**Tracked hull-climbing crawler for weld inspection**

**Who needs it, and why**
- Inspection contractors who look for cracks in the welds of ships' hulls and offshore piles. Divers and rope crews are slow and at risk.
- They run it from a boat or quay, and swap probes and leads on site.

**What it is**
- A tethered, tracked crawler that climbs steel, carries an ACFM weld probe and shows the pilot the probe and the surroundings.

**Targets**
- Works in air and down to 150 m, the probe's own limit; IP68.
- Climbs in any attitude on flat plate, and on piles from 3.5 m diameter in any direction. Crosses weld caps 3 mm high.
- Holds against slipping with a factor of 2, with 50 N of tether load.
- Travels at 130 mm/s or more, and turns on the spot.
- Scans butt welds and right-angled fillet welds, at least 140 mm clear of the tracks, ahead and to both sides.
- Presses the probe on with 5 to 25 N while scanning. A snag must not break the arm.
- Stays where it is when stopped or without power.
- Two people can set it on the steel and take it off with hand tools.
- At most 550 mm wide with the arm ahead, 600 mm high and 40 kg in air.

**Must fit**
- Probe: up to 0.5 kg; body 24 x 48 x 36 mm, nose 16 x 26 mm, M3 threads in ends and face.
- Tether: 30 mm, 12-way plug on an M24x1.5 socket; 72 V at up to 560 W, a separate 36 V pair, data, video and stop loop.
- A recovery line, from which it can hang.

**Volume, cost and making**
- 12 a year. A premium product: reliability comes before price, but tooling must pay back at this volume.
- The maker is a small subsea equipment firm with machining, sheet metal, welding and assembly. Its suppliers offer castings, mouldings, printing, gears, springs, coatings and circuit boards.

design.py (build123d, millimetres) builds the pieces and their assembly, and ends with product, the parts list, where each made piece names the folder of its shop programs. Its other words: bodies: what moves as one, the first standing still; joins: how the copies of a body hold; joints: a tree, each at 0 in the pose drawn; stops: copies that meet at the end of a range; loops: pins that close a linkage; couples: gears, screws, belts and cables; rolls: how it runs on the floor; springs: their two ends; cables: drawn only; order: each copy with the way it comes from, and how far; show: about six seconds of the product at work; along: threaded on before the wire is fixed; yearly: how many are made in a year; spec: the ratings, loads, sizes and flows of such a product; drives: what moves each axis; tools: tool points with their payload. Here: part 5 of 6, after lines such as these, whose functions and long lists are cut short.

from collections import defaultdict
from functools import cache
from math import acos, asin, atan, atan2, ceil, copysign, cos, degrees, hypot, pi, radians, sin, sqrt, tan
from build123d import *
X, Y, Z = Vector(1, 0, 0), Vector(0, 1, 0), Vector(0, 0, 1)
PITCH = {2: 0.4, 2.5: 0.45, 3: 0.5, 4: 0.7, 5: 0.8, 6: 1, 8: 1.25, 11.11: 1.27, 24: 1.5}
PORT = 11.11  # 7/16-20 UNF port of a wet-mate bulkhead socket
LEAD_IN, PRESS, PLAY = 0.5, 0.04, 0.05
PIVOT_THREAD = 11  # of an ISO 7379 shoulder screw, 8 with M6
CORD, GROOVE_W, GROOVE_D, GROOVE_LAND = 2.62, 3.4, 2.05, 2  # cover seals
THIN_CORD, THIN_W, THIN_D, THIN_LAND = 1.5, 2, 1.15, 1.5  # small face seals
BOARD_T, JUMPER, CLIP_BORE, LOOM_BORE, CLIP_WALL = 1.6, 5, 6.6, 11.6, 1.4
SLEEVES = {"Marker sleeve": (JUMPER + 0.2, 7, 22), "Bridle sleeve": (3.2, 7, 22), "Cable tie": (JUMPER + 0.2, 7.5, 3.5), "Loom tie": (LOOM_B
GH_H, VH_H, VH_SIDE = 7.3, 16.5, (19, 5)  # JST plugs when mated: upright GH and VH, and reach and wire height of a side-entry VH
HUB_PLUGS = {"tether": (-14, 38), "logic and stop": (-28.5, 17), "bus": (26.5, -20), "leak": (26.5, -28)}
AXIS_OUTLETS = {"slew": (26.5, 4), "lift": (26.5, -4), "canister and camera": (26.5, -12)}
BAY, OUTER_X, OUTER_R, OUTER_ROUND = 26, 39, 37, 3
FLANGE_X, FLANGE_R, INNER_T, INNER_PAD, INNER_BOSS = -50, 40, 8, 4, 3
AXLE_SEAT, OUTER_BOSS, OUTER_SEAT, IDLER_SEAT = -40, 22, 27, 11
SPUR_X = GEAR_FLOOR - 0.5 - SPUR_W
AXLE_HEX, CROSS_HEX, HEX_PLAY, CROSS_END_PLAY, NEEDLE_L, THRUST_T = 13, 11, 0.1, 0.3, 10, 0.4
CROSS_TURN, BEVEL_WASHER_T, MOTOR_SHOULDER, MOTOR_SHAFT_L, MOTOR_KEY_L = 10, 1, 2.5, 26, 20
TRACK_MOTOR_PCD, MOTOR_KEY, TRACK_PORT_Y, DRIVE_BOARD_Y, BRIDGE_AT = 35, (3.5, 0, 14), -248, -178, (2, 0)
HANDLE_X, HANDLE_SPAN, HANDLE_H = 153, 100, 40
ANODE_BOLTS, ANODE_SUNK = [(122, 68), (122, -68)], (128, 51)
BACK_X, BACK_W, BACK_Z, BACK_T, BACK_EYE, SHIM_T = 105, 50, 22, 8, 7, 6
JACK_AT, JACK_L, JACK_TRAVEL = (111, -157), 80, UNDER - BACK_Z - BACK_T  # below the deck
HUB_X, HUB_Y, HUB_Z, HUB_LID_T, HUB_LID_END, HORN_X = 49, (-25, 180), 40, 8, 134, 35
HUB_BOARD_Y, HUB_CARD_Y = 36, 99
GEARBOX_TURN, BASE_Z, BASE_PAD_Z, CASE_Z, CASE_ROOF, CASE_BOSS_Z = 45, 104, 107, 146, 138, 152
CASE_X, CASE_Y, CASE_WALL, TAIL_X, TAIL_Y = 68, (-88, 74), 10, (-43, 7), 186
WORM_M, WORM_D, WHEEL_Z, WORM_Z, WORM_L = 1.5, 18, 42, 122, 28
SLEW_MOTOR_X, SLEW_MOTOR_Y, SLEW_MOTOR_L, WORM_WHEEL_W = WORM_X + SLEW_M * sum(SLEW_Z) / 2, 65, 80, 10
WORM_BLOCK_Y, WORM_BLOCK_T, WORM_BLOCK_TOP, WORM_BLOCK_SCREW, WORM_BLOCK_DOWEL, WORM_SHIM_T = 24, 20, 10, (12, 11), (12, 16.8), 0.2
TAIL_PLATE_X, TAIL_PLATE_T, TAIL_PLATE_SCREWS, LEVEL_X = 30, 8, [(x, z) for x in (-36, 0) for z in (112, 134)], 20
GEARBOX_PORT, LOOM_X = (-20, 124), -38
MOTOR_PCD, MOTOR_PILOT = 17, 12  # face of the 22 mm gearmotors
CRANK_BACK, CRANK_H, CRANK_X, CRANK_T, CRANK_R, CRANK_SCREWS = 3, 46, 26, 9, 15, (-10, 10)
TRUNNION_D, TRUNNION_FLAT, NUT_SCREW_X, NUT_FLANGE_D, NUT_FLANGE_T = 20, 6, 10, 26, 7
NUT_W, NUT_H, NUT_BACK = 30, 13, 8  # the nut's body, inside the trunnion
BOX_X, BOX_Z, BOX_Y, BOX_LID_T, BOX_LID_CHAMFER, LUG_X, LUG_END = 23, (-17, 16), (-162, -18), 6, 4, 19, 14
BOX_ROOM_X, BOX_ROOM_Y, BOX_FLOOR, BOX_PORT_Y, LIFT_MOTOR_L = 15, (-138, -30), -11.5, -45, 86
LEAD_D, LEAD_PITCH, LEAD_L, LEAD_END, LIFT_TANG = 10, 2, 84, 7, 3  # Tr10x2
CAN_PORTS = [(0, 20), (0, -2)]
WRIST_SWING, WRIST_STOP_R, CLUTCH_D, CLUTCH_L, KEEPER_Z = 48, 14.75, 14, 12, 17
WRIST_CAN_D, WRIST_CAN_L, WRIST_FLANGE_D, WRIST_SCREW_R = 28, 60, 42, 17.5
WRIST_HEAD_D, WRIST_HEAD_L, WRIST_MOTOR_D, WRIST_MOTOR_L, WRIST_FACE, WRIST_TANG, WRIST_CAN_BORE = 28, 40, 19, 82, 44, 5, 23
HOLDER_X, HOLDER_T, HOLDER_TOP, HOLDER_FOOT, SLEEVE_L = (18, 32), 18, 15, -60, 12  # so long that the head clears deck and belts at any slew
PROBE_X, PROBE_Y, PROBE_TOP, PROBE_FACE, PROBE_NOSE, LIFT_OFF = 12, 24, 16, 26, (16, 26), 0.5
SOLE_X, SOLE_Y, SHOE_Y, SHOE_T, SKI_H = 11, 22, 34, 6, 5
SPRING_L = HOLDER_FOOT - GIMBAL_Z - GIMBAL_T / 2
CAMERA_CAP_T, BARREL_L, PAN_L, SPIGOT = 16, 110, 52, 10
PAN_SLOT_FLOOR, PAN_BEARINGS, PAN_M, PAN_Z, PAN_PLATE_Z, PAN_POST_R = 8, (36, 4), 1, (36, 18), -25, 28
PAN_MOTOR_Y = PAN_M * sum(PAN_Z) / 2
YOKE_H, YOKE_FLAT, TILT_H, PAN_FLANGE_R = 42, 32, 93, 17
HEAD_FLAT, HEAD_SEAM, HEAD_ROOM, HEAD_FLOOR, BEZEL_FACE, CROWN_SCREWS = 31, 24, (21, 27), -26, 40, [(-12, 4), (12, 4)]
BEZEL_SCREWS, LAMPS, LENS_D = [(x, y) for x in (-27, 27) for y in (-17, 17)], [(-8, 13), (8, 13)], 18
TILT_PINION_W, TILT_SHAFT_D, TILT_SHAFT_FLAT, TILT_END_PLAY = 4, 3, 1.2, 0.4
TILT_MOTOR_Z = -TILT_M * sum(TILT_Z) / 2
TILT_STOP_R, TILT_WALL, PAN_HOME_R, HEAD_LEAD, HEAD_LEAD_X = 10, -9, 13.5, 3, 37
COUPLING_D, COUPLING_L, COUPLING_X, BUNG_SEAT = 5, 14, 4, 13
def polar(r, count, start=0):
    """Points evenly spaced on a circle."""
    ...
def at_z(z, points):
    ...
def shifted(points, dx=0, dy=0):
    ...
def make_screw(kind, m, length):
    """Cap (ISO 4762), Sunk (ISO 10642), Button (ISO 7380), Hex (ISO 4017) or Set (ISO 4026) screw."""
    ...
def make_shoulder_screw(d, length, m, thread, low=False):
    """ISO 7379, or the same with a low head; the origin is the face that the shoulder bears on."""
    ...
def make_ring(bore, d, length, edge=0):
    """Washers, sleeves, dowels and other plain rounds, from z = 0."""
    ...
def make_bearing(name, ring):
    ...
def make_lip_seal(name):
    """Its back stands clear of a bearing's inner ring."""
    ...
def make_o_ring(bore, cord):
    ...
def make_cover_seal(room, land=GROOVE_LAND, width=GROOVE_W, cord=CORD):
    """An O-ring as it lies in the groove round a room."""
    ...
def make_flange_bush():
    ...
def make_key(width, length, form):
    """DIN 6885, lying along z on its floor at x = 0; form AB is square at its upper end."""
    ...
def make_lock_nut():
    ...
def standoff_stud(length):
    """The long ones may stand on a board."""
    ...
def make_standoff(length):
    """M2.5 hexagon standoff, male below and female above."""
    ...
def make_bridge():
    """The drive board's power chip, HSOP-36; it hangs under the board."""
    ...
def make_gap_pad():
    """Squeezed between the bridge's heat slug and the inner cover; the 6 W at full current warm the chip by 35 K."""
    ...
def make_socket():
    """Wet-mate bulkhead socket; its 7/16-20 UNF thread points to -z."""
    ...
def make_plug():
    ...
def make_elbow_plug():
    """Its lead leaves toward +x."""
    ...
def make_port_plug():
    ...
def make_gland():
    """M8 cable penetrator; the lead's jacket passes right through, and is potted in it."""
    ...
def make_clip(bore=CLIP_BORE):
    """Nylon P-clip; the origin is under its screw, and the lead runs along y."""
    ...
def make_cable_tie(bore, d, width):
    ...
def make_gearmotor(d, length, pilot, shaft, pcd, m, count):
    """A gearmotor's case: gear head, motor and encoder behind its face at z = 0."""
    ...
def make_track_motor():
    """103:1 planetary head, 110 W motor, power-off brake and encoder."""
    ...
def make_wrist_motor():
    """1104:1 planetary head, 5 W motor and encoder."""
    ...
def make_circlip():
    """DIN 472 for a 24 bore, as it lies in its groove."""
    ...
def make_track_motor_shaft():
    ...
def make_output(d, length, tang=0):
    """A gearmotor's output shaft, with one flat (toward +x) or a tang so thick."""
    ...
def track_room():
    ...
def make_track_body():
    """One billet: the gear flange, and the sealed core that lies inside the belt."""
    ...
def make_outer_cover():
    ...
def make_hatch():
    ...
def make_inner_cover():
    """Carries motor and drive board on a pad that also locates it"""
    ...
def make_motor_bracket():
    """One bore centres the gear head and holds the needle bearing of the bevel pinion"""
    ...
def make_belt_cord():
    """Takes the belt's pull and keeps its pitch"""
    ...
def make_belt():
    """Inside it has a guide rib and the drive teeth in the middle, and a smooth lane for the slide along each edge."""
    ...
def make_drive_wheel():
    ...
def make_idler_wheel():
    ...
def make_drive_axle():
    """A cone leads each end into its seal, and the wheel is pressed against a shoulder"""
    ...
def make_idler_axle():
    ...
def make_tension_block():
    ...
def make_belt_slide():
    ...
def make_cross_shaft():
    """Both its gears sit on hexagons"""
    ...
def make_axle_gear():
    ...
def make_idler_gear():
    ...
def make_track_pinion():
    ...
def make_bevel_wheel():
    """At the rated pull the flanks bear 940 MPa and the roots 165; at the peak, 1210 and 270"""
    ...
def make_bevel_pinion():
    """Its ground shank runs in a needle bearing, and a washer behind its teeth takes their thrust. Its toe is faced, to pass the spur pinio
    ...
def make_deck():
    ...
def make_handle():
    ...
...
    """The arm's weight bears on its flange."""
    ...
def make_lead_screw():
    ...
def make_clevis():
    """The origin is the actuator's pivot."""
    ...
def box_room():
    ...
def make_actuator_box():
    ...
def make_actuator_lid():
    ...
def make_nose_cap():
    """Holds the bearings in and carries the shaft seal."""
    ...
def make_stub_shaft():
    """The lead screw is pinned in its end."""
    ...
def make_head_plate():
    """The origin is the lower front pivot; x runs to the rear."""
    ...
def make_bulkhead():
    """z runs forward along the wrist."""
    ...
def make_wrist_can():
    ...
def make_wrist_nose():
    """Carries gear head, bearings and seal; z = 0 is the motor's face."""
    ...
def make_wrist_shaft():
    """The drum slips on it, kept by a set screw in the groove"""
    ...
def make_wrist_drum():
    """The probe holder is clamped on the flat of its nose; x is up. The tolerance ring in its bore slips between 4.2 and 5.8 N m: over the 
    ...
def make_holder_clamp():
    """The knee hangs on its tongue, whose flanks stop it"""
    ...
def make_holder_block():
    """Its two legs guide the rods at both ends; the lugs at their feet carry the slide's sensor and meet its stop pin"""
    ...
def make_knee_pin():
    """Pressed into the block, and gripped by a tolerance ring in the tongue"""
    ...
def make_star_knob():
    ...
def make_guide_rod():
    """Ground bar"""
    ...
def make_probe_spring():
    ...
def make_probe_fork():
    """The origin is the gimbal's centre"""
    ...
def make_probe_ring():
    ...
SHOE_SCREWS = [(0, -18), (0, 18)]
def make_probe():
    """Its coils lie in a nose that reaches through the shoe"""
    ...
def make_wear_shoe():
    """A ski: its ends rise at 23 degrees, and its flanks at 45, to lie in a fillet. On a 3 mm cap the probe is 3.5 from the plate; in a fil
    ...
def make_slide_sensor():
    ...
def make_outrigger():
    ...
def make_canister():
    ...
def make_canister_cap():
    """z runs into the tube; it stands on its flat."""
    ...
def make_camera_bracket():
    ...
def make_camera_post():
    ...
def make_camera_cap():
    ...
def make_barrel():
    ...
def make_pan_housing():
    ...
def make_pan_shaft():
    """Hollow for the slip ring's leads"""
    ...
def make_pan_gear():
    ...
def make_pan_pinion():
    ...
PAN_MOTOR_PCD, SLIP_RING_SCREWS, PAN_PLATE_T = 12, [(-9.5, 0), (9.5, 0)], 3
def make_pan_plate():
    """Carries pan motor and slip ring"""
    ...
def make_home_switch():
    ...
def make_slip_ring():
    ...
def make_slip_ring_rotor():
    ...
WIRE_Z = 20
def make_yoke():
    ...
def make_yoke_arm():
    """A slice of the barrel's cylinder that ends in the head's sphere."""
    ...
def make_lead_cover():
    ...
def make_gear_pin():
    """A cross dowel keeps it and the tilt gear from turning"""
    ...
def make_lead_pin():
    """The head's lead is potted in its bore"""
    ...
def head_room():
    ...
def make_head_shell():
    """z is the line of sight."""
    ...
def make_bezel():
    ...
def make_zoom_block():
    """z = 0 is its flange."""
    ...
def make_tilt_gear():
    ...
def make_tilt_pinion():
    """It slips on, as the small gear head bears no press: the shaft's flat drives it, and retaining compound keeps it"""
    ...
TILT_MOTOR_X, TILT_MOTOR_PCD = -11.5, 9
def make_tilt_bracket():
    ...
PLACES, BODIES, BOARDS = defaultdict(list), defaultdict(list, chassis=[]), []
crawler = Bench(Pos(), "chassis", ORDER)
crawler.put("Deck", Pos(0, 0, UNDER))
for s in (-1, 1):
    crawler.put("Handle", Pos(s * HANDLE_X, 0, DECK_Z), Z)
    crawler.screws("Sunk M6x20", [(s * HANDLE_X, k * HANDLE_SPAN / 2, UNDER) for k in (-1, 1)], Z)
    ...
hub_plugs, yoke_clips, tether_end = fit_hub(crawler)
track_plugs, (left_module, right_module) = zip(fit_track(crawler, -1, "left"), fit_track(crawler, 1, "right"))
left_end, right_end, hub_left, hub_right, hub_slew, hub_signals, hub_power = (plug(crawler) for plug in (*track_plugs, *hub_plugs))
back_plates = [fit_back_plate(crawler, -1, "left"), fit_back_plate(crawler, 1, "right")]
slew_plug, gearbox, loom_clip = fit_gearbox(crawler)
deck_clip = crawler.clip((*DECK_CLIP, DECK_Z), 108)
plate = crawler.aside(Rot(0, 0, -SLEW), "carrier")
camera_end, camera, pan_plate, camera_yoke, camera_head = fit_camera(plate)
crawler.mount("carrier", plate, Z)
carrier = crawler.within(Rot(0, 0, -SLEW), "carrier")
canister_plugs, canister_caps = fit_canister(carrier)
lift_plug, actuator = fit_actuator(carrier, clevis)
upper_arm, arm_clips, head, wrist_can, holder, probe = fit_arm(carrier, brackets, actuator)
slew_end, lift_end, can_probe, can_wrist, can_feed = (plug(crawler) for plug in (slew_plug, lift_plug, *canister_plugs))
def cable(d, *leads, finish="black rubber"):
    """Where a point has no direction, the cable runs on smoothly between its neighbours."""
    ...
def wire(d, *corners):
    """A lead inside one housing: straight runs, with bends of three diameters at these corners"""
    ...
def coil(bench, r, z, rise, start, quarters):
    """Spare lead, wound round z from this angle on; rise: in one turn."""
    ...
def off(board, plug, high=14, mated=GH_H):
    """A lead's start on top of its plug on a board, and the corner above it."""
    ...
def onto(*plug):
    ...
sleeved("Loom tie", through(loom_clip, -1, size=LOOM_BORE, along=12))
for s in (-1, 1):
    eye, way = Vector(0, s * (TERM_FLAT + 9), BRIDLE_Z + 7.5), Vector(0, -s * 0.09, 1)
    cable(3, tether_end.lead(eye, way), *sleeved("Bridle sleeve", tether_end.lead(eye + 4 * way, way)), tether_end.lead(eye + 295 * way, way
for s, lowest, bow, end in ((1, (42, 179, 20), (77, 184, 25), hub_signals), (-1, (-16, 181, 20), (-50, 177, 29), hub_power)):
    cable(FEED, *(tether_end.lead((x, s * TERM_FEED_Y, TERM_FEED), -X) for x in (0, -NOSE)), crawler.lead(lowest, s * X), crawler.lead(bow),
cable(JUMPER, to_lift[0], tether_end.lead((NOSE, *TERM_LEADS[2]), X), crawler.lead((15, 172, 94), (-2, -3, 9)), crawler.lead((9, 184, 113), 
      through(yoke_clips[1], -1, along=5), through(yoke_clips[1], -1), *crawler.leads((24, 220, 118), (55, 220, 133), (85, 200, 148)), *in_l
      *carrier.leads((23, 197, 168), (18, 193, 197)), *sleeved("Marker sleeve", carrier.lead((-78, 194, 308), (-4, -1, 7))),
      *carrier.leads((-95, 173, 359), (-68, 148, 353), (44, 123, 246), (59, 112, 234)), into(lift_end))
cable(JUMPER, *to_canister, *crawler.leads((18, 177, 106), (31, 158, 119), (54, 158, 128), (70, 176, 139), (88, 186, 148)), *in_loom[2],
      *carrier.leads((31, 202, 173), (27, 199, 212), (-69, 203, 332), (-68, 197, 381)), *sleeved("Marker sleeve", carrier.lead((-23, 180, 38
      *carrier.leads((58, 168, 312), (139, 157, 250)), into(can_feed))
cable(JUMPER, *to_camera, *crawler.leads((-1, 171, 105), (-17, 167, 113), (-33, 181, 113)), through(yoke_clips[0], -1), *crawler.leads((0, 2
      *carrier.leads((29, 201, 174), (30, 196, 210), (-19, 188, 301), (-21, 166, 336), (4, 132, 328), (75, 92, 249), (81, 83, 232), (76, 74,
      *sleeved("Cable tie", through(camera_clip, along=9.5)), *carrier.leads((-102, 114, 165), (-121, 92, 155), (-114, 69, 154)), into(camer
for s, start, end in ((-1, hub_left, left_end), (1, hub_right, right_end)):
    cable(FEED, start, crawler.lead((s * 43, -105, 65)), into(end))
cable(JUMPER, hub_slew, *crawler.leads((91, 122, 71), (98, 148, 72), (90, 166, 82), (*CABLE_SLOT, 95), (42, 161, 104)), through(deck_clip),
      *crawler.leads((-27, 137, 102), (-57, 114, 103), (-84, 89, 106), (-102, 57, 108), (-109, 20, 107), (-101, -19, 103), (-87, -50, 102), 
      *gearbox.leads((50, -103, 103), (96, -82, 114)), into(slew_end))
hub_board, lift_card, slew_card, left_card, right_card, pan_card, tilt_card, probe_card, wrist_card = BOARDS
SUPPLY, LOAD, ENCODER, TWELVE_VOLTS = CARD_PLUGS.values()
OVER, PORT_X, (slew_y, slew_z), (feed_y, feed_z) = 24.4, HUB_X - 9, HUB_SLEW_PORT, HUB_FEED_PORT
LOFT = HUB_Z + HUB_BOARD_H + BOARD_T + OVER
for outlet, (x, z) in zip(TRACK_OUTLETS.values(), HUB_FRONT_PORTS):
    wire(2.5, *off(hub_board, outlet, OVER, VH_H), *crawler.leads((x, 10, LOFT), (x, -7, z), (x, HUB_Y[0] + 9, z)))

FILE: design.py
for s, k, d, plug, mated in ((-1, 1, 2.5, HUB_PLUGS["tether"], VH_H), (-1, -1.5, 1.5, HUB_PLUGS["logic and stop"], GH_H), (1, -2, 1.5, HUB_PLUGS["bus"], GH_H), (1, 0, 2, AXIS_OUTLETS["canister and camera"], GH_H)):
    wire(d, *crawler.leads((s * PORT_X, feed_y + k, feed_z + 1), (s * 31, feed_y + k, feed_z + 1), (s * 31, feed_y + k, LOFT), (s * (29 - k), 84, LOFT)), *onto(hub_board, plug, OVER, mated))
wire(1.2, *off(hub_board, HUB_PLUGS["leak"], OVER - 10), *crawler.leads((34, 8, LOFT - 10), (34, 8, HUB_Z)))
wire(2, *off(hub_board, AXIS_OUTLETS["slew"], OVER), crawler.lead((0, 84, LOFT)), *onto(slew_card, SUPPLY))
wire(2, *off(hub_board, AXIS_OUTLETS["lift"], OVER), crawler.lead((-8, HUB_CARD_Y + 19.5, LOFT)), lift_card.lead((-8, 19.5, 11)), lift_card.lead((-14, 9, 14)), *onto(lift_card, SUPPLY))
for k, plug in enumerate((LOAD, ENCODER, TWELVE_VOLTS)):
    wire(1.5, *off(slew_card, plug), *crawler.leads((29, slew_y + 2 - 2 * k, slew_z + 3), (PORT_X, slew_y + 2 - 2 * k, slew_z)))
for k, plug in enumerate((LOAD, TWELVE_VOLTS)):
    wire(1.5, *off(lift_card, plug), *crawler.leads((33 - k, feed_y - 1 - 3 * k, feed_z + 1), (PORT_X, feed_y - 2 * k, feed_z - 1.5)))

# Inside gearbox, actuator and wrist: each motor has a power and an encoder lead
port_y, port_z = GEARBOX_PORT

for k, d in enumerate((2, 1.5)):
    wire(d, *gearbox.leads((CASE_X - 9, port_y + 2 * k - 1, port_z + 2), (48, port_y + 2 * k - 1, port_z + 2), (40, 42, 133 + 2 * k), (-9, 56, 135 + k), (-9, 160 + 2 * k, 135 + k), (SLEW_MOTOR_X, 160 + 2 * k, WORM_Z - 2 * k), (SLEW_MOTOR_X, SLEW_MOTOR_Y + SLEW_MOTOR_L, WORM_Z - 2 * k)))
    wire(d, *actuator.leads((BOX_X - 9, BOX_PORT_Y, 3 * k - 1.5), (0, BOX_PORT_Y, 3 * k - 1.5), (0, BOX_ROOM_Y[0] + LIFT_MOTOR_L, 3 * k - 1.5)))
cable(1.5, wrist_can.lead((0, 5, WRIST_CAN_L - 6), -Z), *coil(wrist_can, 9, WRIST_CAN_L - 12, -4, 180, 4), wrist_can.lead((0, -5, WRIST_MOTOR_L - WRIST_FACE), -Z), finish="red plastic")
wire(1.2, *wrist_can.leads((0, -6, WRIST_CAN_L - 6), (0, -6, WRIST_CAN_L - 10), (0, 3.5, WRIST_CAN_L - 10), (0, 3.5, WRIST_CAN_L - 6)))
wire(1.5, *gearbox.leads((CASE_X - 9, port_y, port_z - 2), (46, port_y, port_z - 2), (38, 0, port_z - 2), (38, 0, BASE_PAD_Z + 5)))
wire(2, *gearbox.leads((LEVEL_X, CASE_Y[1] - CASE_WALL, 124), (LEVEL_X, 50, 124), (46, 30, 124), (46, port_y + 2, port_z), (CASE_X - 9, port_y + 2, port_z)))

# Inside the canister
front_cap, rear_cap = canister_caps
(probe_port, wrist_port), CARD_TOP = CAN_PORTS, 8.5 + 6 + BOARD_T
wire(2, *rear_cap.leads((*probe_port, -3), (*probe_port, CARD_TOP + 14)), *onto(wrist_card, SUPPLY))
wire(2, *front_cap.leads((*probe_port, -3), (*probe_port, CARD_TOP + 14)), *onto(probe_card, LOAD))
wire(2, *off(wrist_card, TWELVE_VOLTS, 30), *onto(probe_card, SUPPLY, 30))
for x, d, plug in ((-1, 2, LOAD), (1, 1.5, ENCODER)):
    wire(d, *off(wrist_card, plug, 30), *front_cap.leads((x, -23, 50), (x, -23, 11.5), (x, wrist_port[1], 11.5), (x, wrist_port[1], -3)))

# Inside the camera
UNDER_PAN = CAMERA_CAP_T + BARREL_L + PAN_PLATE_Z - PAN_PLATE_T
for s, card in ((1, pan_card), (-1, tilt_card)):
    wire(1.8, *camera.leads((0, s, 9), (0, s, 15), (-8, s * 23, 15)), card.lead((-8, s * 23, 14)), *onto(card, SUPPLY))
for x, d, plug in ((3, 2, LOAD), (-3, 1.5, ENCODER)):
    wire(d, *off(pan_card, plug), pan_card.lead((x, PAN_MOTOR_Y, 14)), camera.lead((x, PAN_MOTOR_Y, UNDER_PAN - 45)))
wire(1.2, *off(pan_card, ENCODER), pan_card.lead((-14, -24, 14)), *camera.leads((-14, -24, 60), (-20, -14, UNDER_PAN - 10)), *pan_plate.leads((-20, -14, 4), (-1.5, -14, 4)))
for at, plug in zip(polar(3, 3), (LOAD, TWELVE_VOLTS, ENCODER)):
    wire(1.5, *off(tilt_card, plug), *camera.leads((*at, UNDER_PAN - 34), (*at, UNDER_PAN - 22)))
wire(1.2, *camera.leads((2, 0, 9), (2, 0, 15), (14, -23, 15), (14, -23, UNDER_PAN - 37), (0, 0, UNDER_PAN - 37), (0, 0, UNDER_PAN - 22)))  # video
# The slip ring's pigtail has 45 to spare, coiled in the pan shaft, so that its half of the coupling reaches out of the yoke.
rotor = pan_plate.within(Pos(0, 0, 15), "camera yoke")
cable(2, rotor.lead((4.5, 0, 0), Z), *coil(rotor, 4.5, 14, 19, 90, 12), camera_yoke.lead((-4, 0, WIRE_Z - 7), Z), camera_yoke.lead((COUPLING_X, 0, WIRE_Z), X), finish="red plastic")
# The head's lead has ten cores in a polyurethane jacket. Inside the head its bare cores make one loop, which takes up the tilt.
BEND = 3 * HEAD_LEAD
cable(HEAD_LEAD, *(camera_yoke.lead((x, 0, z), way) for x, z, way in (
    (COUPLING_X + COUPLING_L, WIRE_Z, X), (HEAD_LEAD_X - BEND, WIRE_Z, X), (HEAD_LEAD_X, WIRE_Z + BEND, Z), (HEAD_LEAD_X, TILT_H - BEND, Z), (HEAD_LEAD_X - BEND, TILT_H, -X), (HEAD_ROOM[0], TILT_H, -X))))
wire(2, *camera_head.leads((HEAD_ROOM[0], 0, 0), (14, 0, 0), (14, 18, 0), (15, 18, 18), (19, -12, 18), (19, -12, 0), (11, -12, 0)))
for s in (-1, 1):
    wire(1, *camera_head.leads((11, s * 2 - 3, -7), (19.8, s * 2 - 3, -7), (19.8, s * 2, TILT_MOTOR_Z), (TILT_MOTOR_X + 28, s * 2, TILT_MOTOR_Z)))
for x, y in LAMPS:
    for s in (-0.6, 0.6):
        wire(1, *camera_head.leads((x + s, y - 3.2, 16), (x + s, y, 16), (x + s, y, BEZEL_FACE - 7)))

if __name__ == "__main__":
    assembly = Compound(children=[
        *[at * make_deck() for at in PLACES["Deck"]],  # Deck
        *[at * make_handle() for at in PLACES["Handle"]],  # Handle
        *[at * make_anode() for at in PLACES["Anode"]],  # Anode
        *[at * make_hub() for at in PLACES["Hub"]],  # Hub
        *[at * make_cover_seal(hub_room) for at in PLACES["Hub seal"]],  # Hub seal
        *[at * make_hub_lid() for at in PLACES["Hub lid"]],  # Hub lid
        *[at * make_converter() for at in PLACES["Converter"]],  # Converter
        *[at * make_brake_resistor() for at in PLACES["Brake resistor"]],  # Brake resistor
        *[at * make_hub_board() for at in PLACES["Hub board"]],  # Hub board
        *[at * make_axis_board() for at in PLACES["Axis board"]],  # Axis board
        *[at * make_drive_board() for at in PLACES["Drive board"]],  # Drive board
        *[at * make_socket() for at in PLACES["Socket"]],  # Socket
        *[at * make_gimbal_ear() for at in PLACES["Gimbal ear"]],  # Gimbal ear
        *[at * make_gimbal_yoke() for at in PLACES["Gimbal yoke"]],  # Gimbal yoke
        *[at * make_clip() for at in PLACES["Clip"]],  # Clip
        *[at * make_termination() for at in PLACES["Termination"]],  # Termination
        *[at * make_tether_flange() for at in PLACES["Tether flange"]],  # Tether flange
        *[at * make_tether_socket() for at in PLACES["Tether socket"]],  # Tether socket
        *[at * make_tether_plug() for at in PLACES["Tether plug"]],  # Tether plug
        *[at * make_tether_ferrule() for at in PLACES["Tether ferrule"]],  # Tether ferrule
        *[at * make_bobbin() for at in PLACES["Bobbin"]],  # Bobbin
        *[at * make_flange_bush() for at in PLACES["Flange bush"]],  # Flange bush
        *[at * make_track_body() for at in PLACES["Track body"]],  # Track body
        *[at * make_cross_shaft() for at in PLACES["Cross shaft"]],  # Cross shaft
        *[at * make_bevel_wheel() for at in PLACES["Bevel wheel"]],  # Bevel wheel
        *[at * make_track_pinion() for at in PLACES["Track pinion"]],  # Track pinion
        *[at * make_idler_gear() for at in PLACES["Idler gear"]],  # Idler gear
        *[at * make_ring(0, 10, 24, 0.8) for at in PLACES["Gear axle"]],  # Gear axle
        *[at * make_ring(10.04, 14 + PRESS, NEEDLE_L, 0.3) for at in PLACES["Needle bearing HK1010"]],  # Needle bearing HK1010
        *[at * make_drive_axle() for at in PLACES["Drive axle"]],  # Drive axle
        *[at * make_drive_wheel() for at in PLACES["Drive wheel"]],  # Drive wheel
        *[at * make_axle_gear() for at in PLACES["Axle gear"]],  # Axle gear
        *[at * make_cover_seal(track_room) for at in PLACES["Track seal"]],  # Track seal
        *[at * make_inner_cover() for at in PLACES["Inner cover"]],  # Inner cover
        *[at * make_motor_bracket() for at in PLACES["Motor bracket"]],  # Motor bracket
        *[at * make_ring(20.04, 26 + PRESS, NEEDLE_L, 0.3) for at in PLACES["Needle bearing HK2010"]],  # Needle bearing HK2010
        *[at * make_gap_pad() for at in PLACES["Gap pad"]],  # Gap pad
        *[at * make_bridge() for at in PLACES["Bridge"]],  # Bridge
        *[at * make_track_motor() for at in PLACES["Track motor"]],  # Track motor
        *[at * make_track_motor_shaft() for at in PLACES["Track motor shaft"]],  # Track motor shaft
        *[at * make_bevel_pinion() for at in PLACES["Bevel pinion"]],  # Bevel pinion
        *[at * make_idler_axle() for at in PLACES["Idler axle"]],  # Idler axle
        *[at * make_idler_wheel() for at in PLACES["Idler wheel"]],  # Idler wheel
        *[at * make_ring(15 + PLAY, 20, BAY - IDLER_SEAT - 9, LEAD_IN) for at in PLACES["Seal sleeve"]],  # Seal sleeve
        *[at * make_tension_block() for at in PLACES["Tension block"]],  # Tension block
        *[at * make_belt_slide() for at in PLACES["Belt slide"]],  # Belt slide
        *[at * make_belt_cord() for at in PLACES["Belt cord"]],  # Belt cord
        *[at * make_belt() for at in PLACES["Belt"]],  # Belt
        *[at * make_outer_cover() for at in PLACES["Outer cover"]],  # Outer cover
        *[at * make_screw("Button", 6, 4) for at in PLACES["Axle plug"]],  # Axle plug
        *[at * make_hatch() for at in PLACES["Hatch"]],  # Hatch
        *[at * make_plug() for at in PLACES["Plug"]],  # Plug
        *[at * make_elbow_plug() for at in PLACES["Elbow plug"]],  # Elbow plug
        *[at * make_back_plate() for at in PLACES["Back plate"]],  # Back plate
        *[at * make_magnet_post() for at in PLACES["Magnet post"]],  # Magnet post
        *[at * make_ring(6.4, 12, SHIM_T) for at in PLACES["Gap shim"]],  # Gap shim
        *[at * make_jack_screw() for at in PLACES["Jack screw"]],  # Jack screw
        *[at * make_gearbox_base() for at in PLACES["Gearbox base"]],  # Gearbox base
        *[at * make_encoder_head() for at in PLACES["Encoder head"]],  # Encoder head
        *[at * make_spindle() for at in PLACES["Spindle"]],  # Spindle
        *[at * make_ring(28 + PLAY, 44, 4) for at in PLACES["Encoder ring"]],  # Encoder ring
        *[at * make_worm_wheel() for at in PLACES["Worm wheel"]],  # Worm wheel
        *[at * make_worm() for at in PLACES["Worm"]],  # Worm
        *[at * make_worm_block() for at in PLACES["Worm block"]],  # Worm block
        *[at * make_slew_gear() for at in PLACES["Slew gear"]],  # Slew gear
        *[at * make_slew_motor_block() for at in PLACES["Slew motor block"]],  # Slew motor block
        *[at * make_gearmotor(22, SLEW_MOTOR_L, MOTOR_PILOT, 6, MOTOR_PCD, 2, 3) for at in PLACES["Slew motor"]],  # Slew motor
        *[at * make_output(6, 19) for at in PLACES["Slew motor shaft"]],  # Slew motor shaft
        *[at * make_slew_pinion() for at in PLACES["Slew pinion"]],  # Slew pinion
        *[at * make_gearbox_case() for at in PLACES["Gearbox case"]],  # Gearbox case
        *[at * make_cover_seal(case_room, THIN_LAND, THIN_W, THIN_CORD) for at in PLACES["Gearbox seal"]],  # Gearbox seal
        *[at * make_screw("Sunk", 5, 10) for at in PLACES["Grease plug"]],  # Grease plug
        *[at * make_gland() for at in PLACES["Gland"]],  # Gland
        *[at * make_tail_plate() for at in PLACES["Tail plate"]],  # Tail plate
        *[at * make_inclinometer() for at in PLACES["Inclinometer"]],  # Inclinometer
        *[at * make_clip(LOOM_BORE) for at in PLACES["Loom clip"]],  # Loom clip
        *[at * make_slew_hub() for at in PLACES["Slew hub"]],  # Slew hub
        *[at * make_clamp_washer() for at in PLACES["Clamp washer"]],  # Clamp washer
        *[at * make_carrier() for at in PLACES["Carrier"]],  # Carrier
        *[at * make_pivot_bracket() for at in PLACES["Pivot bracket"]],  # Pivot bracket
        *[at * make_clevis() for at in PLACES["Clevis"]],  # Clevis
        *[at * make_camera_bracket() for at in PLACES["Camera bracket"]],  # Camera bracket
        *[at * make_camera_cap() for at in PLACES["Camera cap"]],  # Camera cap
        *[at * make_barrel() for at in PLACES["Barrel"]],  # Barrel
        *[at * make_camera_post() for at in PLACES["Camera post"]],  # Camera post
        *[at * make_pan_housing() for at in PLACES["Pan housing"]],  # Pan housing
        *[at * make_pan_shaft() for at in PLACES["Pan shaft"]],  # Pan shaft
        *[at * make_pan_gear() for at in PLACES["Pan gear"]],  # Pan gear
        *[at * make_ring(0, 3, 2) for at in PLACES["Home magnet"]],  # Home magnet
        *[at * make_pan_plate() for at in PLACES["Pan plate"]],  # Pan plate
        *[at * make_home_switch() for at in PLACES["Home switch"]],  # Home switch
        *[at * make_gearmotor(16, 45, 8, 4, PAN_MOTOR_PCD, 2, 2) for at in PLACES["Pan motor"]],  # Pan motor
        *[at * make_output(4, 17) for at in PLACES["Pan motor shaft"]],  # Pan motor shaft
        *[at * make_pan_pinion() for at in PLACES["Pan pinion"]],  # Pan pinion
        *[at * make_slip_ring() for at in PLACES["Slip ring"]],  # Slip ring
        *[at * make_slip_ring_rotor() for at in PLACES["Slip ring rotor"]],  # Slip ring rotor
        *[at * make_yoke() for at in PLACES["Yoke"]],  # Yoke
        *[at * make_ring(0, COUPLING_D, COUPLING_L, LEAD_IN) for at in PLACES["Lead coupling"]],  # Lead coupling
        *[at * make_ring(HEAD_LEAD, 7.6, 8, LEAD_IN) for at in PLACES["Lead bung"]],  # Lead bung
        *[at * make_yoke_arm() for at in PLACES["Yoke arm"]],  # Yoke arm
        *[at * make_lead_cover() for at in PLACES["Lead cover"]],  # Lead cover
        *[at * make_head_shell() for at in PLACES["Head shell"]],  # Head shell
        *[at * make_tilt_bracket() for at in PLACES["Tilt bracket"]],  # Tilt bracket
        *[at * make_gearmotor(12, 28, 5, TILT_SHAFT_D, TILT_MOTOR_PCD, 2, 2) for at in PLACES["Tilt motor"]],  # Tilt motor
        *[at * make_output(TILT_SHAFT_D, 8.7) for at in PLACES["Tilt motor shaft"]],  # Tilt motor shaft
        *[at * make_tilt_pinion() for at in PLACES["Tilt pinion"]],  # Tilt pinion
        *[at * make_tilt_gear() for at in PLACES["Tilt gear"]],  # Tilt gear
        *[at * make_gear_pin() for at in PLACES["Gear pin"]],  # Gear pin
        *[at * make_lead_pin() for at in PLACES["Lead pin"]],  # Lead pin
        *[at * make_cover_seal(head_room, THIN_LAND, THIN_W, THIN_CORD) for at in PLACES["Head seal"]],  # Head seal
        *[at * make_bezel() for at in PLACES["Bezel"]],  # Bezel
        *[at * make_ring(0, LENS_D + 3.9, 4, 0.3) for at in PLACES["Window"]],  # Window
        *[at * make_ring(0, 7.9, 7, 0.3) for at in PLACES["Lamp"]],  # Lamp
        *[at * make_zoom_block() for at in PLACES["Zoom block"]],  # Zoom block
        *[at * make_canister() for at in PLACES["Canister"]],  # Canister
        *[at * make_canister_cap() for at in PLACES["Canister cap"]],  # Canister cap
        *[at * make_probe_board() for at in PLACES["Probe board"]],  # Probe board
        *[at * make_port_plug() for at in PLACES["Port plug"]],  # Port plug
        *[at * make_outrigger() for at in PLACES["Outrigger"]],  # Outrigger
        *[at * make_actuator_box() for at in PLACES["Actuator box"]],  # Actuator box
        *[at * make_gearmotor(22, LIFT_MOTOR_L, MOTOR_PILOT, 6, MOTOR_PCD, 2, 3) for at in PLACES["Lift motor"]],  # Lift motor
        *[at * make_output(6, 9.5, LIFT_TANG) for at in PLACES["Lift motor shaft"]],  # Lift motor shaft
        *[at * make_stub_shaft() for at in PLACES["Stub shaft"]],  # Stub shaft
        *[at * make_nose_cap() for at in PLACES["Nose cap"]],  # Nose cap
        *[at * make_cover_seal(box_room, THIN_LAND, THIN_W, THIN_CORD) for at in PLACES["Actuator seal"]],  # Actuator seal
        *[at * make_actuator_lid() for at in PLACES["Actuator lid"]],  # Actuator lid
        *[at * make_lead_screw() for at in PLACES["Lead screw"]],  # Lead screw
        *[at * make_lead_nut() for at in PLACES["Lead nut"]],  # Lead nut
        *[at * make_lower_link() for at in PLACES["Lower link"]],  # Lower link
        *[at * make_cross_rod() for at in PLACES["Cross rod"]],  # Cross rod
        *[at * make_pivot_spacer() for at in PLACES["Pivot spacer"]],  # Pivot spacer
        *[at * make_bulkhead() for at in PLACES["Bulkhead"]],  # Bulkhead
        *[at * make_wrist_motor() for at in PLACES["Wrist motor"]],  # Wrist motor
        *[at * make_output(8, 11, WRIST_TANG) for at in PLACES["Wrist motor shaft"]],  # Wrist motor shaft
        *[at * make_wrist_nose() for at in PLACES["Wrist nose"]],  # Wrist nose
        *[at * make_wrist_shaft() for at in PLACES["Wrist shaft"]],  # Wrist shaft
        *[at * make_circlip() for at in PLACES["Circlip"]],  # Circlip
        *[at * make_wrist_can() for at in PLACES["Wrist can"]],  # Wrist can
        *[at * make_wrist_drum() for at in PLACES["Wrist drum"]],  # Wrist drum
        *[at * make_ring(12 - PRESS, CLUTCH_D + PRESS, CLUTCH_L, 0.3) for at in PLACES["Tolerance ring"]],  # Tolerance ring
        *[at * make_head_plate() for at in PLACES["Head plate"]],  # Head plate
        *[at * make_crank() for at in PLACES["Crank"]],  # Crank
        *[at * make_ring(TRUNNION_D, TRUNNION_D + 2, CRANK_T, 0.3) for at in PLACES["Trunnion bush"]],  # Trunnion bush
        *[at * make_trunnion() for at in PLACES["Trunnion"]],  # Trunnion
        *[at * make_upper_link() for at in PLACES["Upper link"]],  # Upper link
        *[at * make_window_plate() for at in PLACES["Window plate"]],  # Window plate
        *[at * make_holder_block() for at in PLACES["Holder block"]],  # Holder block
        *[at * make_holder_clamp() for at in PLACES["Holder clamp"]],  # Holder clamp
        *[at * make_knee_pin() for at in PLACES["Knee pin"]],  # Knee pin
        *[at * make_ring(8 + PLAY, 10, SLEEVE_L, 0.3) for at in PLACES["Guide sleeve"]],  # Guide sleeve
        *[at * make_slide_sensor() for at in PLACES["Slide sensor"]],  # Slide sensor
        *[at * make_ring(0, 3, SPRING_L + 16, 0.3) for at in PLACES["Sensor core"]],  # Sensor core
        *[at * make_probe_fork() for at in PLACES["Probe fork"]],  # Probe fork
        *[at * make_guide_rod() for at in PLACES["Guide rod"]],  # Guide rod
        *[at * make_probe_spring() for at in PLACES["Probe spring"]],  # Probe spring
        *[at * make_probe() for at in PLACES["Probe"]],  # Probe
        *[at * make_wear_shoe() for at in PLACES["Wear shoe"]],  # Wear shoe
        *[at * make_probe_ring() for at in PLACES["Probe ring"]],  # Probe ring
        *[at * make_star_knob() for at in PLACES["Star knob"]],  # Star knob
        *[at * make_magnet() for at in PLACES["Magnet"]],  # Magnet
        *[at * make_magnet_frame() for at in PLACES["Magnet frame"]],  # Magnet frame
        *[at * make_magnet_cover() for at in PLACES["Magnet cover"]],  # Magnet cover
        *[at * make_magnet_potting() for at in PLACES["Magnet potting"]],  # Magnet potting
        *[at * make_ring(*SLEEVES["Bridle sleeve"]) for at in PLACES["Bridle sleeve"]],  # Bridle sleeve
        *[at * make_ring(*SLEEVES["Marker sleeve"]) for at in PLACES["Marker sleeve"]],  # Marker sleeve
        *[at * make_cable_tie(*SLEEVES["Cable tie"]) for at in PLACES["Cable tie"]],  # Cable tie
        *[at * make_cable_tie(*SLEEVES["Loom tie"]) for at in PLACES["Loom tie"]],  # Loom tie
        *[at * make_bearing("688", "inner") for at in PLACES["Bearing 688 inner"]],  # Bearing 688 inner
        *[at * make_bearing("688", "outer") for at in PLACES["Bearing 688 outer"]],  # Bearing 688 outer
        *[at * make_bearing("708", "inner") for at in PLACES["Bearing 708 inner"]],  # Bearing 708 inner
        *[at * make_bearing("708", "outer") for at in PLACES["Bearing 708 outer"]],  # Bearing 708 outer
        *[at * make_bearing("6000", "inner") for at in PLACES["Bearing 6000 inner"]],  # Bearing 6000 inner
        *[at * make_bearing("6000", "outer") for at in PLACES["Bearing 6000 outer"]],  # Bearing 6000 outer
        *[at * make_bearing("6001", "inner") for at in PLACES["Bearing 6001 inner"]],  # Bearing 6001 inner
        *[at * make_bearing("6001", "outer") for at in PLACES["Bearing 6001 outer"]],  # Bearing 6001 outer
        *[at * make_bearing("6002", "inner") for at in PLACES["Bearing 6002 inner"]],  # Bearing 6002 inner
        *[at * make_bearing("6002", "outer") for at in PLACES["Bearing 6002 outer"]],  # Bearing 6002 outer
        *[at * make_bearing("6804", "inner") for at in PLACES["Bearing 6804 inner"]],  # Bearing 6804 inner
        *[at * make_bearing("6804", "outer") for at in PLACES["Bearing 6804 outer"]],  # Bearing 6804 outer
        *[at * make_bearing("6805", "inner") for at in PLACES["Bearing 6805 inner"]],  # Bearing 6805 inner
        *[at * make_bearing("6805", "outer") for at in PLACES["Bearing 6805 outer"]],  # Bearing 6805 outer
        *[at * make_bearing("6901", "inner") for at in PLACES["Bearing 6901 inner"]],  # Bearing 6901 inner
        *[at * make_bearing("6901", "outer") for at in PLACES["Bearing 6901 outer"]],  # Bearing 6901 outer
        *[at * make_screw("Cap", 3, 8) for at in PLACES["Brass screw M3x8"]],  # Brass screw M3x8
        *[at * make_screw("Button", 3, 4) for at in PLACES["Button screw M3x4"]],  # Button screw M3x4
        *[at * make_screw("Button", 3, 8) for at in PLACES["Button screw M3x8"]],  # Button screw M3x8
        *[at * make_screw("Button", 4, 8) for at in PLACES["Button screw M4x8"]],  # Button screw M4x8
        *[at * make_screw("Button", 4, 10) for at in PLACES["Button screw M4x10"]],  # Button screw M4x10
        *[at * make_screw("Button", 5, 20) for at in PLACES["Button screw M5x20"]],  # Button screw M5x20
        *[at * make_screw("Button", 6, 10) for at in PLACES["Button screw M6x10"]],  # Button screw M6x10
        *[at * make_screw("Cap", 2, 6) for at in PLACES["Cap screw M2x6"]],  # Cap screw M2x6
        *[at * make_screw("Cap", 2, 8) for at in PLACES["Cap screw M2x8"]],  # Cap screw M2x8
        *[at * make_screw("Cap", 2.5, 5) for at in PLACES["Cap screw M2.5x5"]],  # Cap screw M2.5x5
        *[at * make_screw("Cap", 2.5, 6) for at in PLACES["Cap screw M2.5x6"]],  # Cap screw M2.5x6
        *[at * make_screw("Cap", 2.5, 8) for at in PLACES["Cap screw M2.5x8"]],  # Cap screw M2.5x8
        *[at * make_screw("Cap", 2.5, 10) for at in PLACES["Cap screw M2.5x10"]],  # Cap screw M2.5x10
        *[at * make_screw("Cap", 3, 8) for at in PLACES["Cap screw M3x8"]],  # Cap screw M3x8

        *[at * make_screw("Cap", 3, 10) for at in PLACES["Cap screw M3x10"]],  # Cap screw M3x10
        *[at * make_screw("Cap", 3, 12) for at in PLACES["Cap screw M3x12"]],  # Cap screw M3x12
        *[at * make_screw("Cap", 3, 16) for at in PLACES["Cap screw M3x16"]],  # Cap screw M3x16
        *[at * make_screw("Cap", 3, 20) for at in PLACES["Cap screw M3x20"]],  # Cap screw M3x20
        *[at * make_screw("Cap", 3, 25) for at in PLACES["Cap screw M3x25"]],  # Cap screw M3x25
        *[at * make_screw("Cap", 4, 8) for at in PLACES["Cap screw M4x8"]],  # Cap screw M4x8
        *[at * make_screw("Cap", 4, 12) for at in PLACES["Cap screw M4x12"]],  # Cap screw M4x12
        *[at * make_screw("Cap", 4, 14) for at in PLACES["Cap screw M4x14"]],  # Cap screw M4x14
        *[at * make_screw("Cap", 4, 16) for at in PLACES["Cap screw M4x16"]],  # Cap screw M4x16
        *[at * make_screw("Cap", 4, 20) for at in PLACES["Cap screw M4x20"]],  # Cap screw M4x20
        *[at * make_screw("Cap", 4, 30) for at in PLACES["Cap screw M4x30"]],  # Cap screw M4x30
        *[at * make_screw("Cap", 5, 12) for at in PLACES["Cap screw M5x12"]],  # Cap screw M5x12
        *[at * make_screw("Cap", 5, 14) for at in PLACES["Cap screw M5x14"]],  # Cap screw M5x14
        *[at * make_screw("Cap", 5, 16) for at in PLACES["Cap screw M5x16"]],  # Cap screw M5x16
        *[at * make_screw("Cap", 6, 12) for at in PLACES["Cap screw M6x12"]],  # Cap screw M6x12
        *[at * make_screw("Cap", 6, 16) for at in PLACES["Cap screw M6x16"]],  # Cap screw M6x16
        *[at * make_screw("Cap", 6, 20) for at in PLACES["Cap screw M6x20"]],  # Cap screw M6x20
        *[at * make_ring(0, 2, 8, 0.2) for at in PLACES["Dowel 2x8"]],  # Dowel 2x8
        *[at * make_ring(0, 3, 8, 0.3) for at in PLACES["Dowel 3x8"]],  # Dowel 3x8
        *[at * make_ring(0, 3, 12, 0.3) for at in PLACES["Dowel 3x12"]],  # Dowel 3x12
        *[at * make_ring(0, 3, 30, 0.3) for at in PLACES["Dowel 3x30"]],  # Dowel 3x30
        *[at * make_ring(0, 4, 12, 0.4) for at in PLACES["Dowel 4x12"]],  # Dowel 4x12
        *[at * make_ring(0, 4, 16, 0.4) for at in PLACES["Dowel 4x16"]],  # Dowel 4x16
        *[at * make_ring(0, 4, 20, 0.4) for at in PLACES["Dowel 4x20"]],  # Dowel 4x20
        *[at * make_ring(0, 6, 12, 0.6) for at in PLACES["Dowel 6x12"]],  # Dowel 6x12
        *[at * make_ring(0, 6, 16, 0.6) for at in PLACES["Dowel 6x16"]],  # Dowel 6x16
        *[at * make_screw("Hex", 6, 25) for at in PLACES["Hex screw M6x25"]],  # Hex screw M6x25
        *[at * make_key(4, MOTOR_KEY_L, "A") for at in PLACES["Key A 4x20"]],  # Key A 4x20
        *[at * make_key(5, 36, "A") for at in PLACES["Key A 5x36"]],  # Key A 5x36
        *[at * make_key(6, 16, "A") for at in PLACES["Key A 6x16"]],  # Key A 6x16
        *[at * make_key(6, 12, "AB") for at in PLACES["Key AB 6x12"]],  # Key AB 6x12
        *[at * make_lip_seal("10x16") for at in PLACES["Lip seal 10x16"]],  # Lip seal 10x16
        *[at * make_lip_seal("12x20") for at in PLACES["Lip seal 12x20"]],  # Lip seal 12x20
        *[at * make_lip_seal("12x24") for at in PLACES["Lip seal 12x24"]],  # Lip seal 12x24
        *[at * make_lip_seal("16x28") for at in PLACES["Lip seal 16x28"]],  # Lip seal 16x28
        *[at * make_lip_seal("20x32") for at in PLACES["Lip seal 20x32"]],  # Lip seal 20x32
        *[at * make_lip_seal("25x35") for at in PLACES["Lip seal 25x35"]],  # Lip seal 25x35
        *[at * make_lip_seal("25x37") for at in PLACES["Lip seal 25x37"]],  # Lip seal 25x37
        *[at * make_lock_nut() for at in PLACES["Lock nut M6"]],  # Lock nut M6
        *[at * make_o_ring(23, 1.5) for at in PLACES["O-ring 23x1.5"]],  # O-ring 23x1.5
        *[at * make_o_ring(25, 1.5) for at in PLACES["O-ring 25x1.5"]],  # O-ring 25x1.5
        *[at * make_o_ring(32, 1.5) for at in PLACES["O-ring 32x1.5"]],  # O-ring 32x1.5
        *[at * make_o_ring(32, 2) for at in PLACES["O-ring 32x2"]],  # O-ring 32x2
        *[at * make_o_ring(62, 2) for at in PLACES["O-ring 62x2"]],  # O-ring 62x2
        *[at * make_o_ring(72, 2) for at in PLACES["O-ring 72x2"]],  # O-ring 72x2
        *[at * make_ring(3 + PLAY, 5.5 - PLAY, 6) for at in PLACES["Potting 3x5.5x6"]],  # Potting 3x5.5x6
        *[at * make_ring(5 + PLAY, 6.2 - PLAY, 4) for at in PLACES["Potting 5x6.2x4"]],  # Potting 5x6.2x4
        *[at * make_ring(7 + PLAY, 8 - PLAY, 4) for at in PLACES["Potting 7x8x4"]],  # Potting 7x8x4
        *[at * make_screw("Set", 3, 4) for at in PLACES["Set screw M3x4"]],  # Set screw M3x4
        *[at * make_screw("Set", 3, 6) for at in PLACES["Set screw M3x6"]],  # Set screw M3x6
        *[at * make_screw("Set", 4, 5) for at in PLACES["Set screw M4x5"]],  # Set screw M4x5
        *[at * make_screw("Set", 4, 16) for at in PLACES["Set screw M4x16"]],  # Set screw M4x16
        *[at * make_screw("Set", 5, 6) for at in PLACES["Set screw M5x6"]],  # Set screw M5x6
        *[at * make_shoulder_screw(4, 6, 3, 4.5) for at in PLACES["Shoulder screw 4x6"]],  # Shoulder screw 4x6
        *[at * make_shoulder_screw(8, 12, 6, PIVOT_THREAD) for at in PLACES["Shoulder screw 8x12"]],  # Shoulder screw 8x12
        *[at * make_shoulder_screw(8, 12, 6, PIVOT_THREAD, low=True) for at in PLACES["Low shoulder screw 8x12"]],  # Low shoulder screw 8x12
        *[at * make_standoff(6) for at in PLACES["Standoff 6"]],  # Standoff 6
        *[at * make_standoff(16) for at in PLACES["Standoff 16"]],  # Standoff 16
        *[at * make_standoff(25) for at in PLACES["Standoff 25"]],  # Standoff 25
        *[at * make_screw("Sunk", 3, 8) for at in PLACES["Sunk screw M3x8"]],  # Sunk screw M3x8
        *[at * make_screw("Sunk", 3, 10) for at in PLACES["Sunk screw M3x10"]],  # Sunk screw M3x10
        *[at * make_screw("Sunk", 3, 12) for at in PLACES["Sunk screw M3x12"]],  # Sunk screw M3x12
        *[at * make_screw("Sunk", 4, 12) for at in PLACES["Sunk screw M4x12"]],  # Sunk screw M4x12
        *[at * make_screw("Sunk", 4, 16) for at in PLACES["Sunk screw M4x16"]],  # Sunk screw M4x16
        *[at * make_screw("Sunk", 4, 20) for at in PLACES["Sunk screw M4x20"]],  # Sunk screw M4x20
        *[at * make_screw("Sunk", 4, 25) for at in PLACES["Sunk screw M4x25"]],  # Sunk screw M4x25
        *[at * make_screw("Sunk", 5, 10) for at in PLACES["Sunk screw M5x10"]],  # Sunk screw M5x10
        *[at * make_screw("Sunk", 5, 16) for at in PLACES["Sunk screw M5x16"]],  # Sunk screw M5x16
        *[at * make_screw("Sunk", 5, 20) for at in PLACES["Sunk screw M5x20"]],  # Sunk screw M5x20
        *[at * make_screw("Sunk", 6, 16) for at in PLACES["Sunk screw M6x16"]],  # Sunk screw M6x16
        *[at * make_screw("Sunk", 6, 20) for at in PLACES["Sunk screw M6x20"]],  # Sunk screw M6x20
        *[at * make_screw("Sunk", 6, 25) for at in PLACES["Sunk screw M6x25"]],  # Sunk screw M6x25
        *[at * make_ring(4.3, 12, 1) for at in PLACES["Washer 4x12"]],  # Washer 4x12
        *[at * make_ring(6.4, 12, 1.6) for at in PLACES["Washer 6x12"]],  # Washer 6x12
        *[at * make_ring(6.4, 18, 1.6) for at in PLACES["Washer 6x18"]],  # Washer 6x18
        *[at * make_ring(10.1, 15, SPUR_X - FLANGE_X) for at in PLACES["Washer 10x15"]],  # Washer 10x15
        *[at * make_ring(10.1, 20, THRUST_T) for at in PLACES["Washer 10x20"]],  # Washer 10x20
        *[at * make_ring(16, 21.9, WORM_SHIM_T) for at in PLACES["Washer 16x22"]],  # Washer 16x22
        *[at * make_ring(20.1, 30, BEVEL_WASHER_T) for at in PLACES["Washer 20x30"]],  # Washer 20x30
    ])

ALUMINIUM, STAINLESS, GEAR_STEEL, ACETAL = "aluminium 6061-T6", "stainless steel 316", "alloy steel 42CrMo4", "acetal (POM)"
SILVER, BLUE, BLACK = "aluminium", "#0f62b8 anodised", "#151517 anodised"  # clear, blue and black anodising
MADE = [
    (ALUMINIUM, BLACK, "Track body, Outer cover, Inner cover, Hatch, Drive wheel, Idler wheel"),
    (ALUMINIUM, BLUE, "Hub, Hub lid, Gimbal ear, Gimbal yoke, Termination, Actuator box, Actuator lid, Nose cap, Trunnion"),
    (ALUMINIUM, SILVER, "Deck, Motor bracket, Magnet post, Tether flange, Gearbox base, Gearbox case, Tail plate, Worm block, Slew motor block, Slew hub, Carrier, Pivot bracket, Clevis, Upper link, "
     "Lower link, Cross rod, Pivot spacer, Window plate, Crank, Head plate, Bulkhead, Wrist can, Wrist nose, Wrist drum, Holder clamp, Holder block, Probe fork, Outrigger, Canister, Canister cap, Camera bracket, "
     "Camera post, Camera cap, Barrel, Pan housing, Pan plate, Yoke, Yoke arm, Lead cover, Head shell, Bezel, Tilt bracket"),
    (STAINLESS, "stainless steel", "Drive axle, Idler axle, Bobbin, Spindle, Clamp washer, Stub shaft, Guide rod, Pan shaft, Gear pin, Lead pin, Wrist shaft, Knee pin, Magnet cover"),
    (GEAR_STEEL, "blackened steel", "Cross shaft, Axle gear, Idler gear, Track pinion, Slew gear, Slew pinion"),
    ("brass C360", "brass", "Tension block, Pan gear, Pan pinion, Tilt gear, Tilt pinion"),
    ("mild steel S235", "zinc steel", "Back plate"),
    (ACETAL, "black plastic", "Probe ring, Wear shoe"),
    ("PVC", "black plastic", "Magnet frame"),
    ("HDPE", "black plastic", "Belt slide"),
    ("rubber CR", "#4d4943 rubber", "Belt"),
    ("stainless steel 304", "stainless steel", "Probe spring"),
    ("FR4", "green plastic", "Drive board, Axis board, Hub board, Probe board"),
]
PIECES = {name: {"folder": name.lower().replace(" ", "_"), "material": material, "finish": finish} for material, finish, names in MADE for name in names.split(", ")}


def thread(d, start, end, male=False):
    return {"male": male, "d": d, "pitch": PITCH[d], "from": list(start), "to": list(end)}


def threads(d, points, way, depth):
    return [thread(d, p, Vector(*p) + way * depth) for p in points]


def buy(name, what, material, finish, grams=None, *screwed):
    PIECES[name] = {"bought": what, "material": material, "finish": finish, **({"grams": grams} if grams else {}), **({"threads": list(screwed)} if screwed else {})}


def buy_motor(name, what, grams, m, pcd, count, start=90, depth=5):
    buy(name, what, "steel", "dark grey paint", grams, *threads(m, at_z(0, polar(pcd / 2, count, start)), -Z, depth))
    buy(name + " shaft", what, "steel", "steel")


for name in PLACES:
    word, size = name.split()[0], name.split()[-1]
    if word in ("Cap", "Sunk", "Button", "Hex", "Set"):
        PIECES[name] = {"bought": dict(Cap="ISO4762 ", Sunk="ISO10642 ", Button="ISO7380 ", Hex="ISO4017 ", Set="ISO4026 ")[word] + size, "material": STAINLESS, "finish": "stainless steel"}
    elif word == "Bearing":
        buy(name, "BEARING " + name.split()[1], "stainless steel 420", "stainless steel")
    elif word == "Dowel":
        buy(name, "ISO2338 " + size, STAINLESS, "stainless steel")
    elif word == "O-ring":
        buy(name, "ORING " + size, "rubber NBR", "black rubber")
    elif word == "Lip":
        buy(name, f"rotary lip seal {size}, PTFE lip with FKM case, 25 bar", "rubber FKM", "black rubber")
    elif word == "Key":
        buy(name, "parallel key DIN 6885" + name[3:], *((STAINLESS, "stainless steel") if size in ("5x36", "6x12") else ("steel C45", "steel")))  # stainless where it is wet
    elif word == "Potting":
        buy(name, "polyurethane potting resin", "rubber", "black rubber")
    elif word == "Standoff":
        buy(name, f"hexagon spacer M2.5 male-female, {size} long", "brass", "brass", None, thread(2.5, (0, 0, 0), (0, 0, -standoff_stud(int(size))), True), thread(2.5, (0, 0, int(size)), (0, 0, int(size) - 5)))
for name in ("Track seal", "Hub seal", "Gearbox seal", "Actuator seal", "Head seal"):
    buy(name, f"O-ring, {CORD if name in ('Track seal', 'Hub seal') else THIN_CORD} cord, for the {name.lower()[:-5]} cover", "rubber NBR", "black rubber")
buy_motor("Track motor", "DC motor 36 V 110 W, 7000 rpm, with 103:1 gear head, 15 N m, peak 22.5, with power-off brake and encoder", 860, 4, TRACK_MOTOR_PCD, 4, 45, 9)
buy_motor("Slew motor", "DC motor 36 V 12 W with 53:1 gear head, 0.8 N m, with 12 V open-collector encoder", 150, 2, MOTOR_PCD, 3)
buy_motor("Lift motor", "DC motor 36 V 15 W with 53:1 gear head, 0.8 N m, with multi-turn absolute encoder, 12 V, RS-485", 160, 2, MOTOR_PCD, 3)
buy_motor("Wrist motor", "DC motor 36 V 5 W with 1104:1 gear head, 6.5 N m, peak 9, with encoder", 175, 2.5, MOTOR_PCD, 6, depth=6)
buy_motor("Pan motor", "DC motor 36 V 2 W with 304:1 gear head, 0.55 N m, with encoder", 48, 2, PAN_MOTOR_PCD, 2)
buy_motor("Tilt motor", "DC motor 12 V 0.75 W with 512:1 gear head, 0.2 N m, with encoder", 18, 2, TILT_MOTOR_PCD, 2)
buy("Bevel wheel", "bevel gear module 2, 22 teeth, case-hardened, hexagon bore 11", "steel", "blackened steel")
buy("Bevel pinion", "bevel gear module 2, 18 teeth, case-hardened, with a ground 20 mm shank, bored 12 with keyway", "steel", "blackened steel")
buy("Worm", "worm shaft module 1.5, single start, hardened and ground, ends machined", "steel", "steel")
buy("Worm wheel", "throated worm wheel module 1.5, 42 teeth, bored 25 with keyway", "phosphor bronze", "bronze")
for ring in ("inner", "outer"):
    buy("Bearing 708 " + ring, "angular contact ball bearing 708, 8x22x7", "steel", "steel")
buy("Lead screw", "lead screw Tr10x2 with polymer nut, end machined", STAINLESS, "stainless steel")
buy("Lead nut", "lead screw Tr10x2 with polymer nut, end machined", ACETAL, "white plastic", None, *threads(4, [(s * NUT_SCREW_X, NUT_H / 2, 0) for s in (-1, 1)], -Y, NUT_H))
buy("Encoder ring", "absolute magnetic ring encoder, 14 bit, 12 V, RS-485", "steel", "blackened steel", 25)
buy("Encoder head", "absolute magnetic ring encoder, 14 bit, 12 V, RS-485", "ABS", "black plastic", 5)
buy("Slip ring", "capsule slip ring, 12 ways, 2 A, with pigtails", "ABS", "black plastic", 9)
buy("Slip ring rotor", "capsule slip ring, 12 ways, 2 A, with pigtails", "ABS", "black plastic", 2)
buy("Needle bearing HK1010", "drawn-cup needle bearing HK1010, 10x14x10", "steel", "steel", 4)
buy("Needle bearing HK2010", "drawn-cup needle bearing HK2010, 20x26x10", "steel", "steel", 12)
buy("Gear axle", "hardened and ground dowel pin ISO 8734, 10 x 24, 60 HRC", "steel", "steel")
buy("Circlip", "internal circlip DIN 472, 24 x 1.2", "spring steel", "blackened steel")
PIECES["Circlip"]["flexible"] = True
buy("Seal sleeve", "ground seal sleeve 15x20x6", STAINLESS, "stainless steel")
buy("Axle plug", "self-sealing button screw M6x4 with its O-ring", STAINLESS, "stainless steel", None, thread(6, (0, 0, 0), (0, 0, -4), True))
buy("Flange bush", "flanged polymer bush 8x10x11", ACETAL, "dark grey plastic")
buy("Guide sleeve", "polymer sleeve bush 8x10x12", ACETAL, "dark grey plastic")
buy("Trunnion bush", "polymer sleeve bush 20x22x9", ACETAL, "dark grey plastic")
buy("Shoulder screw 8x12", "shoulder screw ISO 7379, 8 x 12, M6", STAINLESS, "stainless steel", None, thread(6, (0, 0, 0), (0, 0, -PIVOT_THREAD), True))
buy("Low shoulder screw 8x12", "extra-low-head shoulder screw 8 x 12, M6, head 13 x 1.5", STAINLESS, "stainless steel", None, thread(6, (0, 0, 0), (0, 0, -PIVOT_THREAD), True))
buy("Shoulder screw 4x6", "shoulder screw 4 x 6, M3", STAINLESS, "stainless steel", None, thread(3, (0, 0, 0), (0, 0, -4.5), True))
buy("Washer 6x12", "ISO7089 M6", STAINLESS, "stainless steel")
buy("Washer 6x18", "large washer ISO 7093 M6", STAINLESS, "stainless steel")
buy("Washer 10x15", "shim washer 10 x 15 x 0.5", "steel", "steel")
buy("Washer 10x20", "hardened thrust washer 10 x 20 x 0.4", "steel", "steel")
buy("Washer 16x22", "shim washer DIN 988, 16 x 22 x 0.2, picked from 0.1 to 0.5", "steel", "steel")
buy("Washer 20x30", "bronze thrust washer 20 x 30 x 1", "phosphor bronze", "bronze")
buy("Washer 4x12", "large washer ISO 7093 M4", STAINLESS, "stainless steel")
buy("Gap shim", "spacer washer 6.4 x 12 x 6", "aluminium", SILVER)
buy("Bridge", "motor bridge DRV8432, HSOP-36 with copper heat slug", "copper", "black plastic", 2)
buy("Gap pad", "self-adhesive thermal gap pad 15 x 20 x 3, 6 W/mK", "silicone", "grey rubber")
buy("Belt cord", "endless aramid cord band, rubber-dipped, 44 wide, 865 long", "fabric", "#4d4943 rubber", 35)
buy("Grease plug", "self-sealing countersunk screw M5x10 with its O-ring", STAINLESS, "stainless steel", None, thread(5, (0, 0, -3.1), (0, 0, -10), True))
buy("Lock nut M6", "ISO7040 M6", STAINLESS, "stainless steel")
buy("Brass screw M3x8", "ISO4762 M3x8", "brass", "brass")
buy("Handle", "bow handle, M6 at 100", "PA6-GF30", "black plastic", None, *threads(6, [(0, s * HANDLE_SPAN / 2, 0) for s in (-1, 1)], Z, 14))
buy("Anode", "zinc anode bar 152 x 18 x 9", "zinc", "zinc steel", None, *threads(6, at_z(0, shifted(ANODE_BOLTS + [ANODE_SUNK], -125)), -Z, 9))
buy("Magnet", "neodymium block magnet N52, 50 x 50 x 12.5, epoxy coated", "steel", "black plastic", 235)
buy("Magnet potting", "polyurethane potting resin", "rubber", "black rubber")
buy("Jack screw", "socket-head thrust screw M8x80, fully threaded, with nylon tip and locking patch", STAINLESS, "stainless steel", None, thread(8, (0, 0, 0), (0, 0, 2 - JACK_L), True))
buy("Converter", "isolated DC-DC converter, half brick, 43 to 101 V in, 36 V out, 600 W, with soft start and on/off pin", "aluminium", "black plastic", 115)
buy("Brake resistor", "thick-film power resistor 4.7 ohm, 100 W, for a heat sink", "aluminium", "black plastic", 6)
buy("Inclinometer", "potted two-axis inclinometer, RS-485", "aluminium", "#c9c3b8 paint", 30, *threads(4, [(0, -8, 0), (0, 8, 0)], Z, 10))
buy("Socket", "wet-mate bulkhead socket with its face O-ring, 8 ways, 5 A, 7/16-20 UNF", "brass", "brass", None, thread(PORT, (0, 0, 0), (0, 0, -9), True))
buy("Port plug", "port plug with its face O-ring, 7/16-20 UNF", STAINLESS, "stainless steel", None, thread(PORT, (0, 0, 0), (0, 0, -9), True))
buy("Plug", "wet-mate plug with locking sleeve, 8 ways, 5 A", ACETAL, "black plastic")
buy("Elbow plug", "wet-mate right-angle plug with locking sleeve, 8 ways, 5 A", ACETAL, "black plastic")
buy("Gland", "cable penetrator M8 for a 5 mm lead, with its face O-ring, potted", STAINLESS, "stainless steel", None, thread(8, (0, 0, 0), (0, 0, -6), True))
buy("Clip", "nylon P-clip for a 6.5 lead", "PA6", "white plastic")
buy("Loom clip", "nylon P-clip for a 12 mm loom", "PA6", "black plastic")
buy("Cable tie", "nylon cable tie, 3.5 wide", "PA6", "black plastic")
buy("Loom tie", "nylon cable tie, 3.5 wide, long", "PA6", "black plastic")
buy("Marker sleeve", "heat-shrink cable marker sleeve", "rubber EPDM", "white plastic")
buy("Bridle sleeve", "heat-shrink sleeve over the swage of a bridle wire's eye", "rubber EPDM", "black rubber")
buy("Tether socket", "tether bulkhead socket with its face O-ring, 12 ways, M24x1.5", "brass", "#d9c08e paint", None, thread(24, (0, 0, 0), (0, 0, -13), True))
buy("Tether plug", "tether plug with locking sleeve, 12 ways", "aluminium", BLUE)
buy("Tether ferrule", "ferrule for a 30 mm bend restrictor", "brass", "brass")
buy("Star knob", "star knob 36, M6 stud", "PA6", "#3a1712 plastic", 18, thread(6, (0, 0, 12), (0, 0, 0), True))
buy("Probe", "ACFM array probe, 150 m", "stainless steel 316", "stainless steel", 160, *threads(3, [(0, PROBE_Y, 0)], -Y, 7), *threads(3, [(0, -PROBE_Y, 0)], Y, 7), *threads(3, at_z(SHOE_T - PROBE_FACE, SHOE_SCREWS), Z, 7))
buy("Tolerance ring", "tolerance ring 12x14x12, slipping at 5 N m", STAINLESS, "stainless steel", 1)
buy("Slide sensor", "submersible inductive stroke sensor 5 V, 30 mm, with plug-in lead", STAINLESS, "stainless steel", 12)
buy("Sensor core", "free core rod for a stroke sensor, M3", STAINLESS, "stainless steel", None, thread(3, (0, 0, 6), (0, 0, 0), True))
buy("Home switch", "Hall switch 5 V, flat TO-92", "ABS", "black plastic")
buy("Home magnet", "MAGNET 3x2", "steel", "steel")
buy("Lead bung", "cable bung 3x7x8", "rubber NBR", "black rubber")
buy("Lead coupling", "keyed in-line micro plug and socket, 10 ways, 5 mm", "PA6", "black plastic", 1)
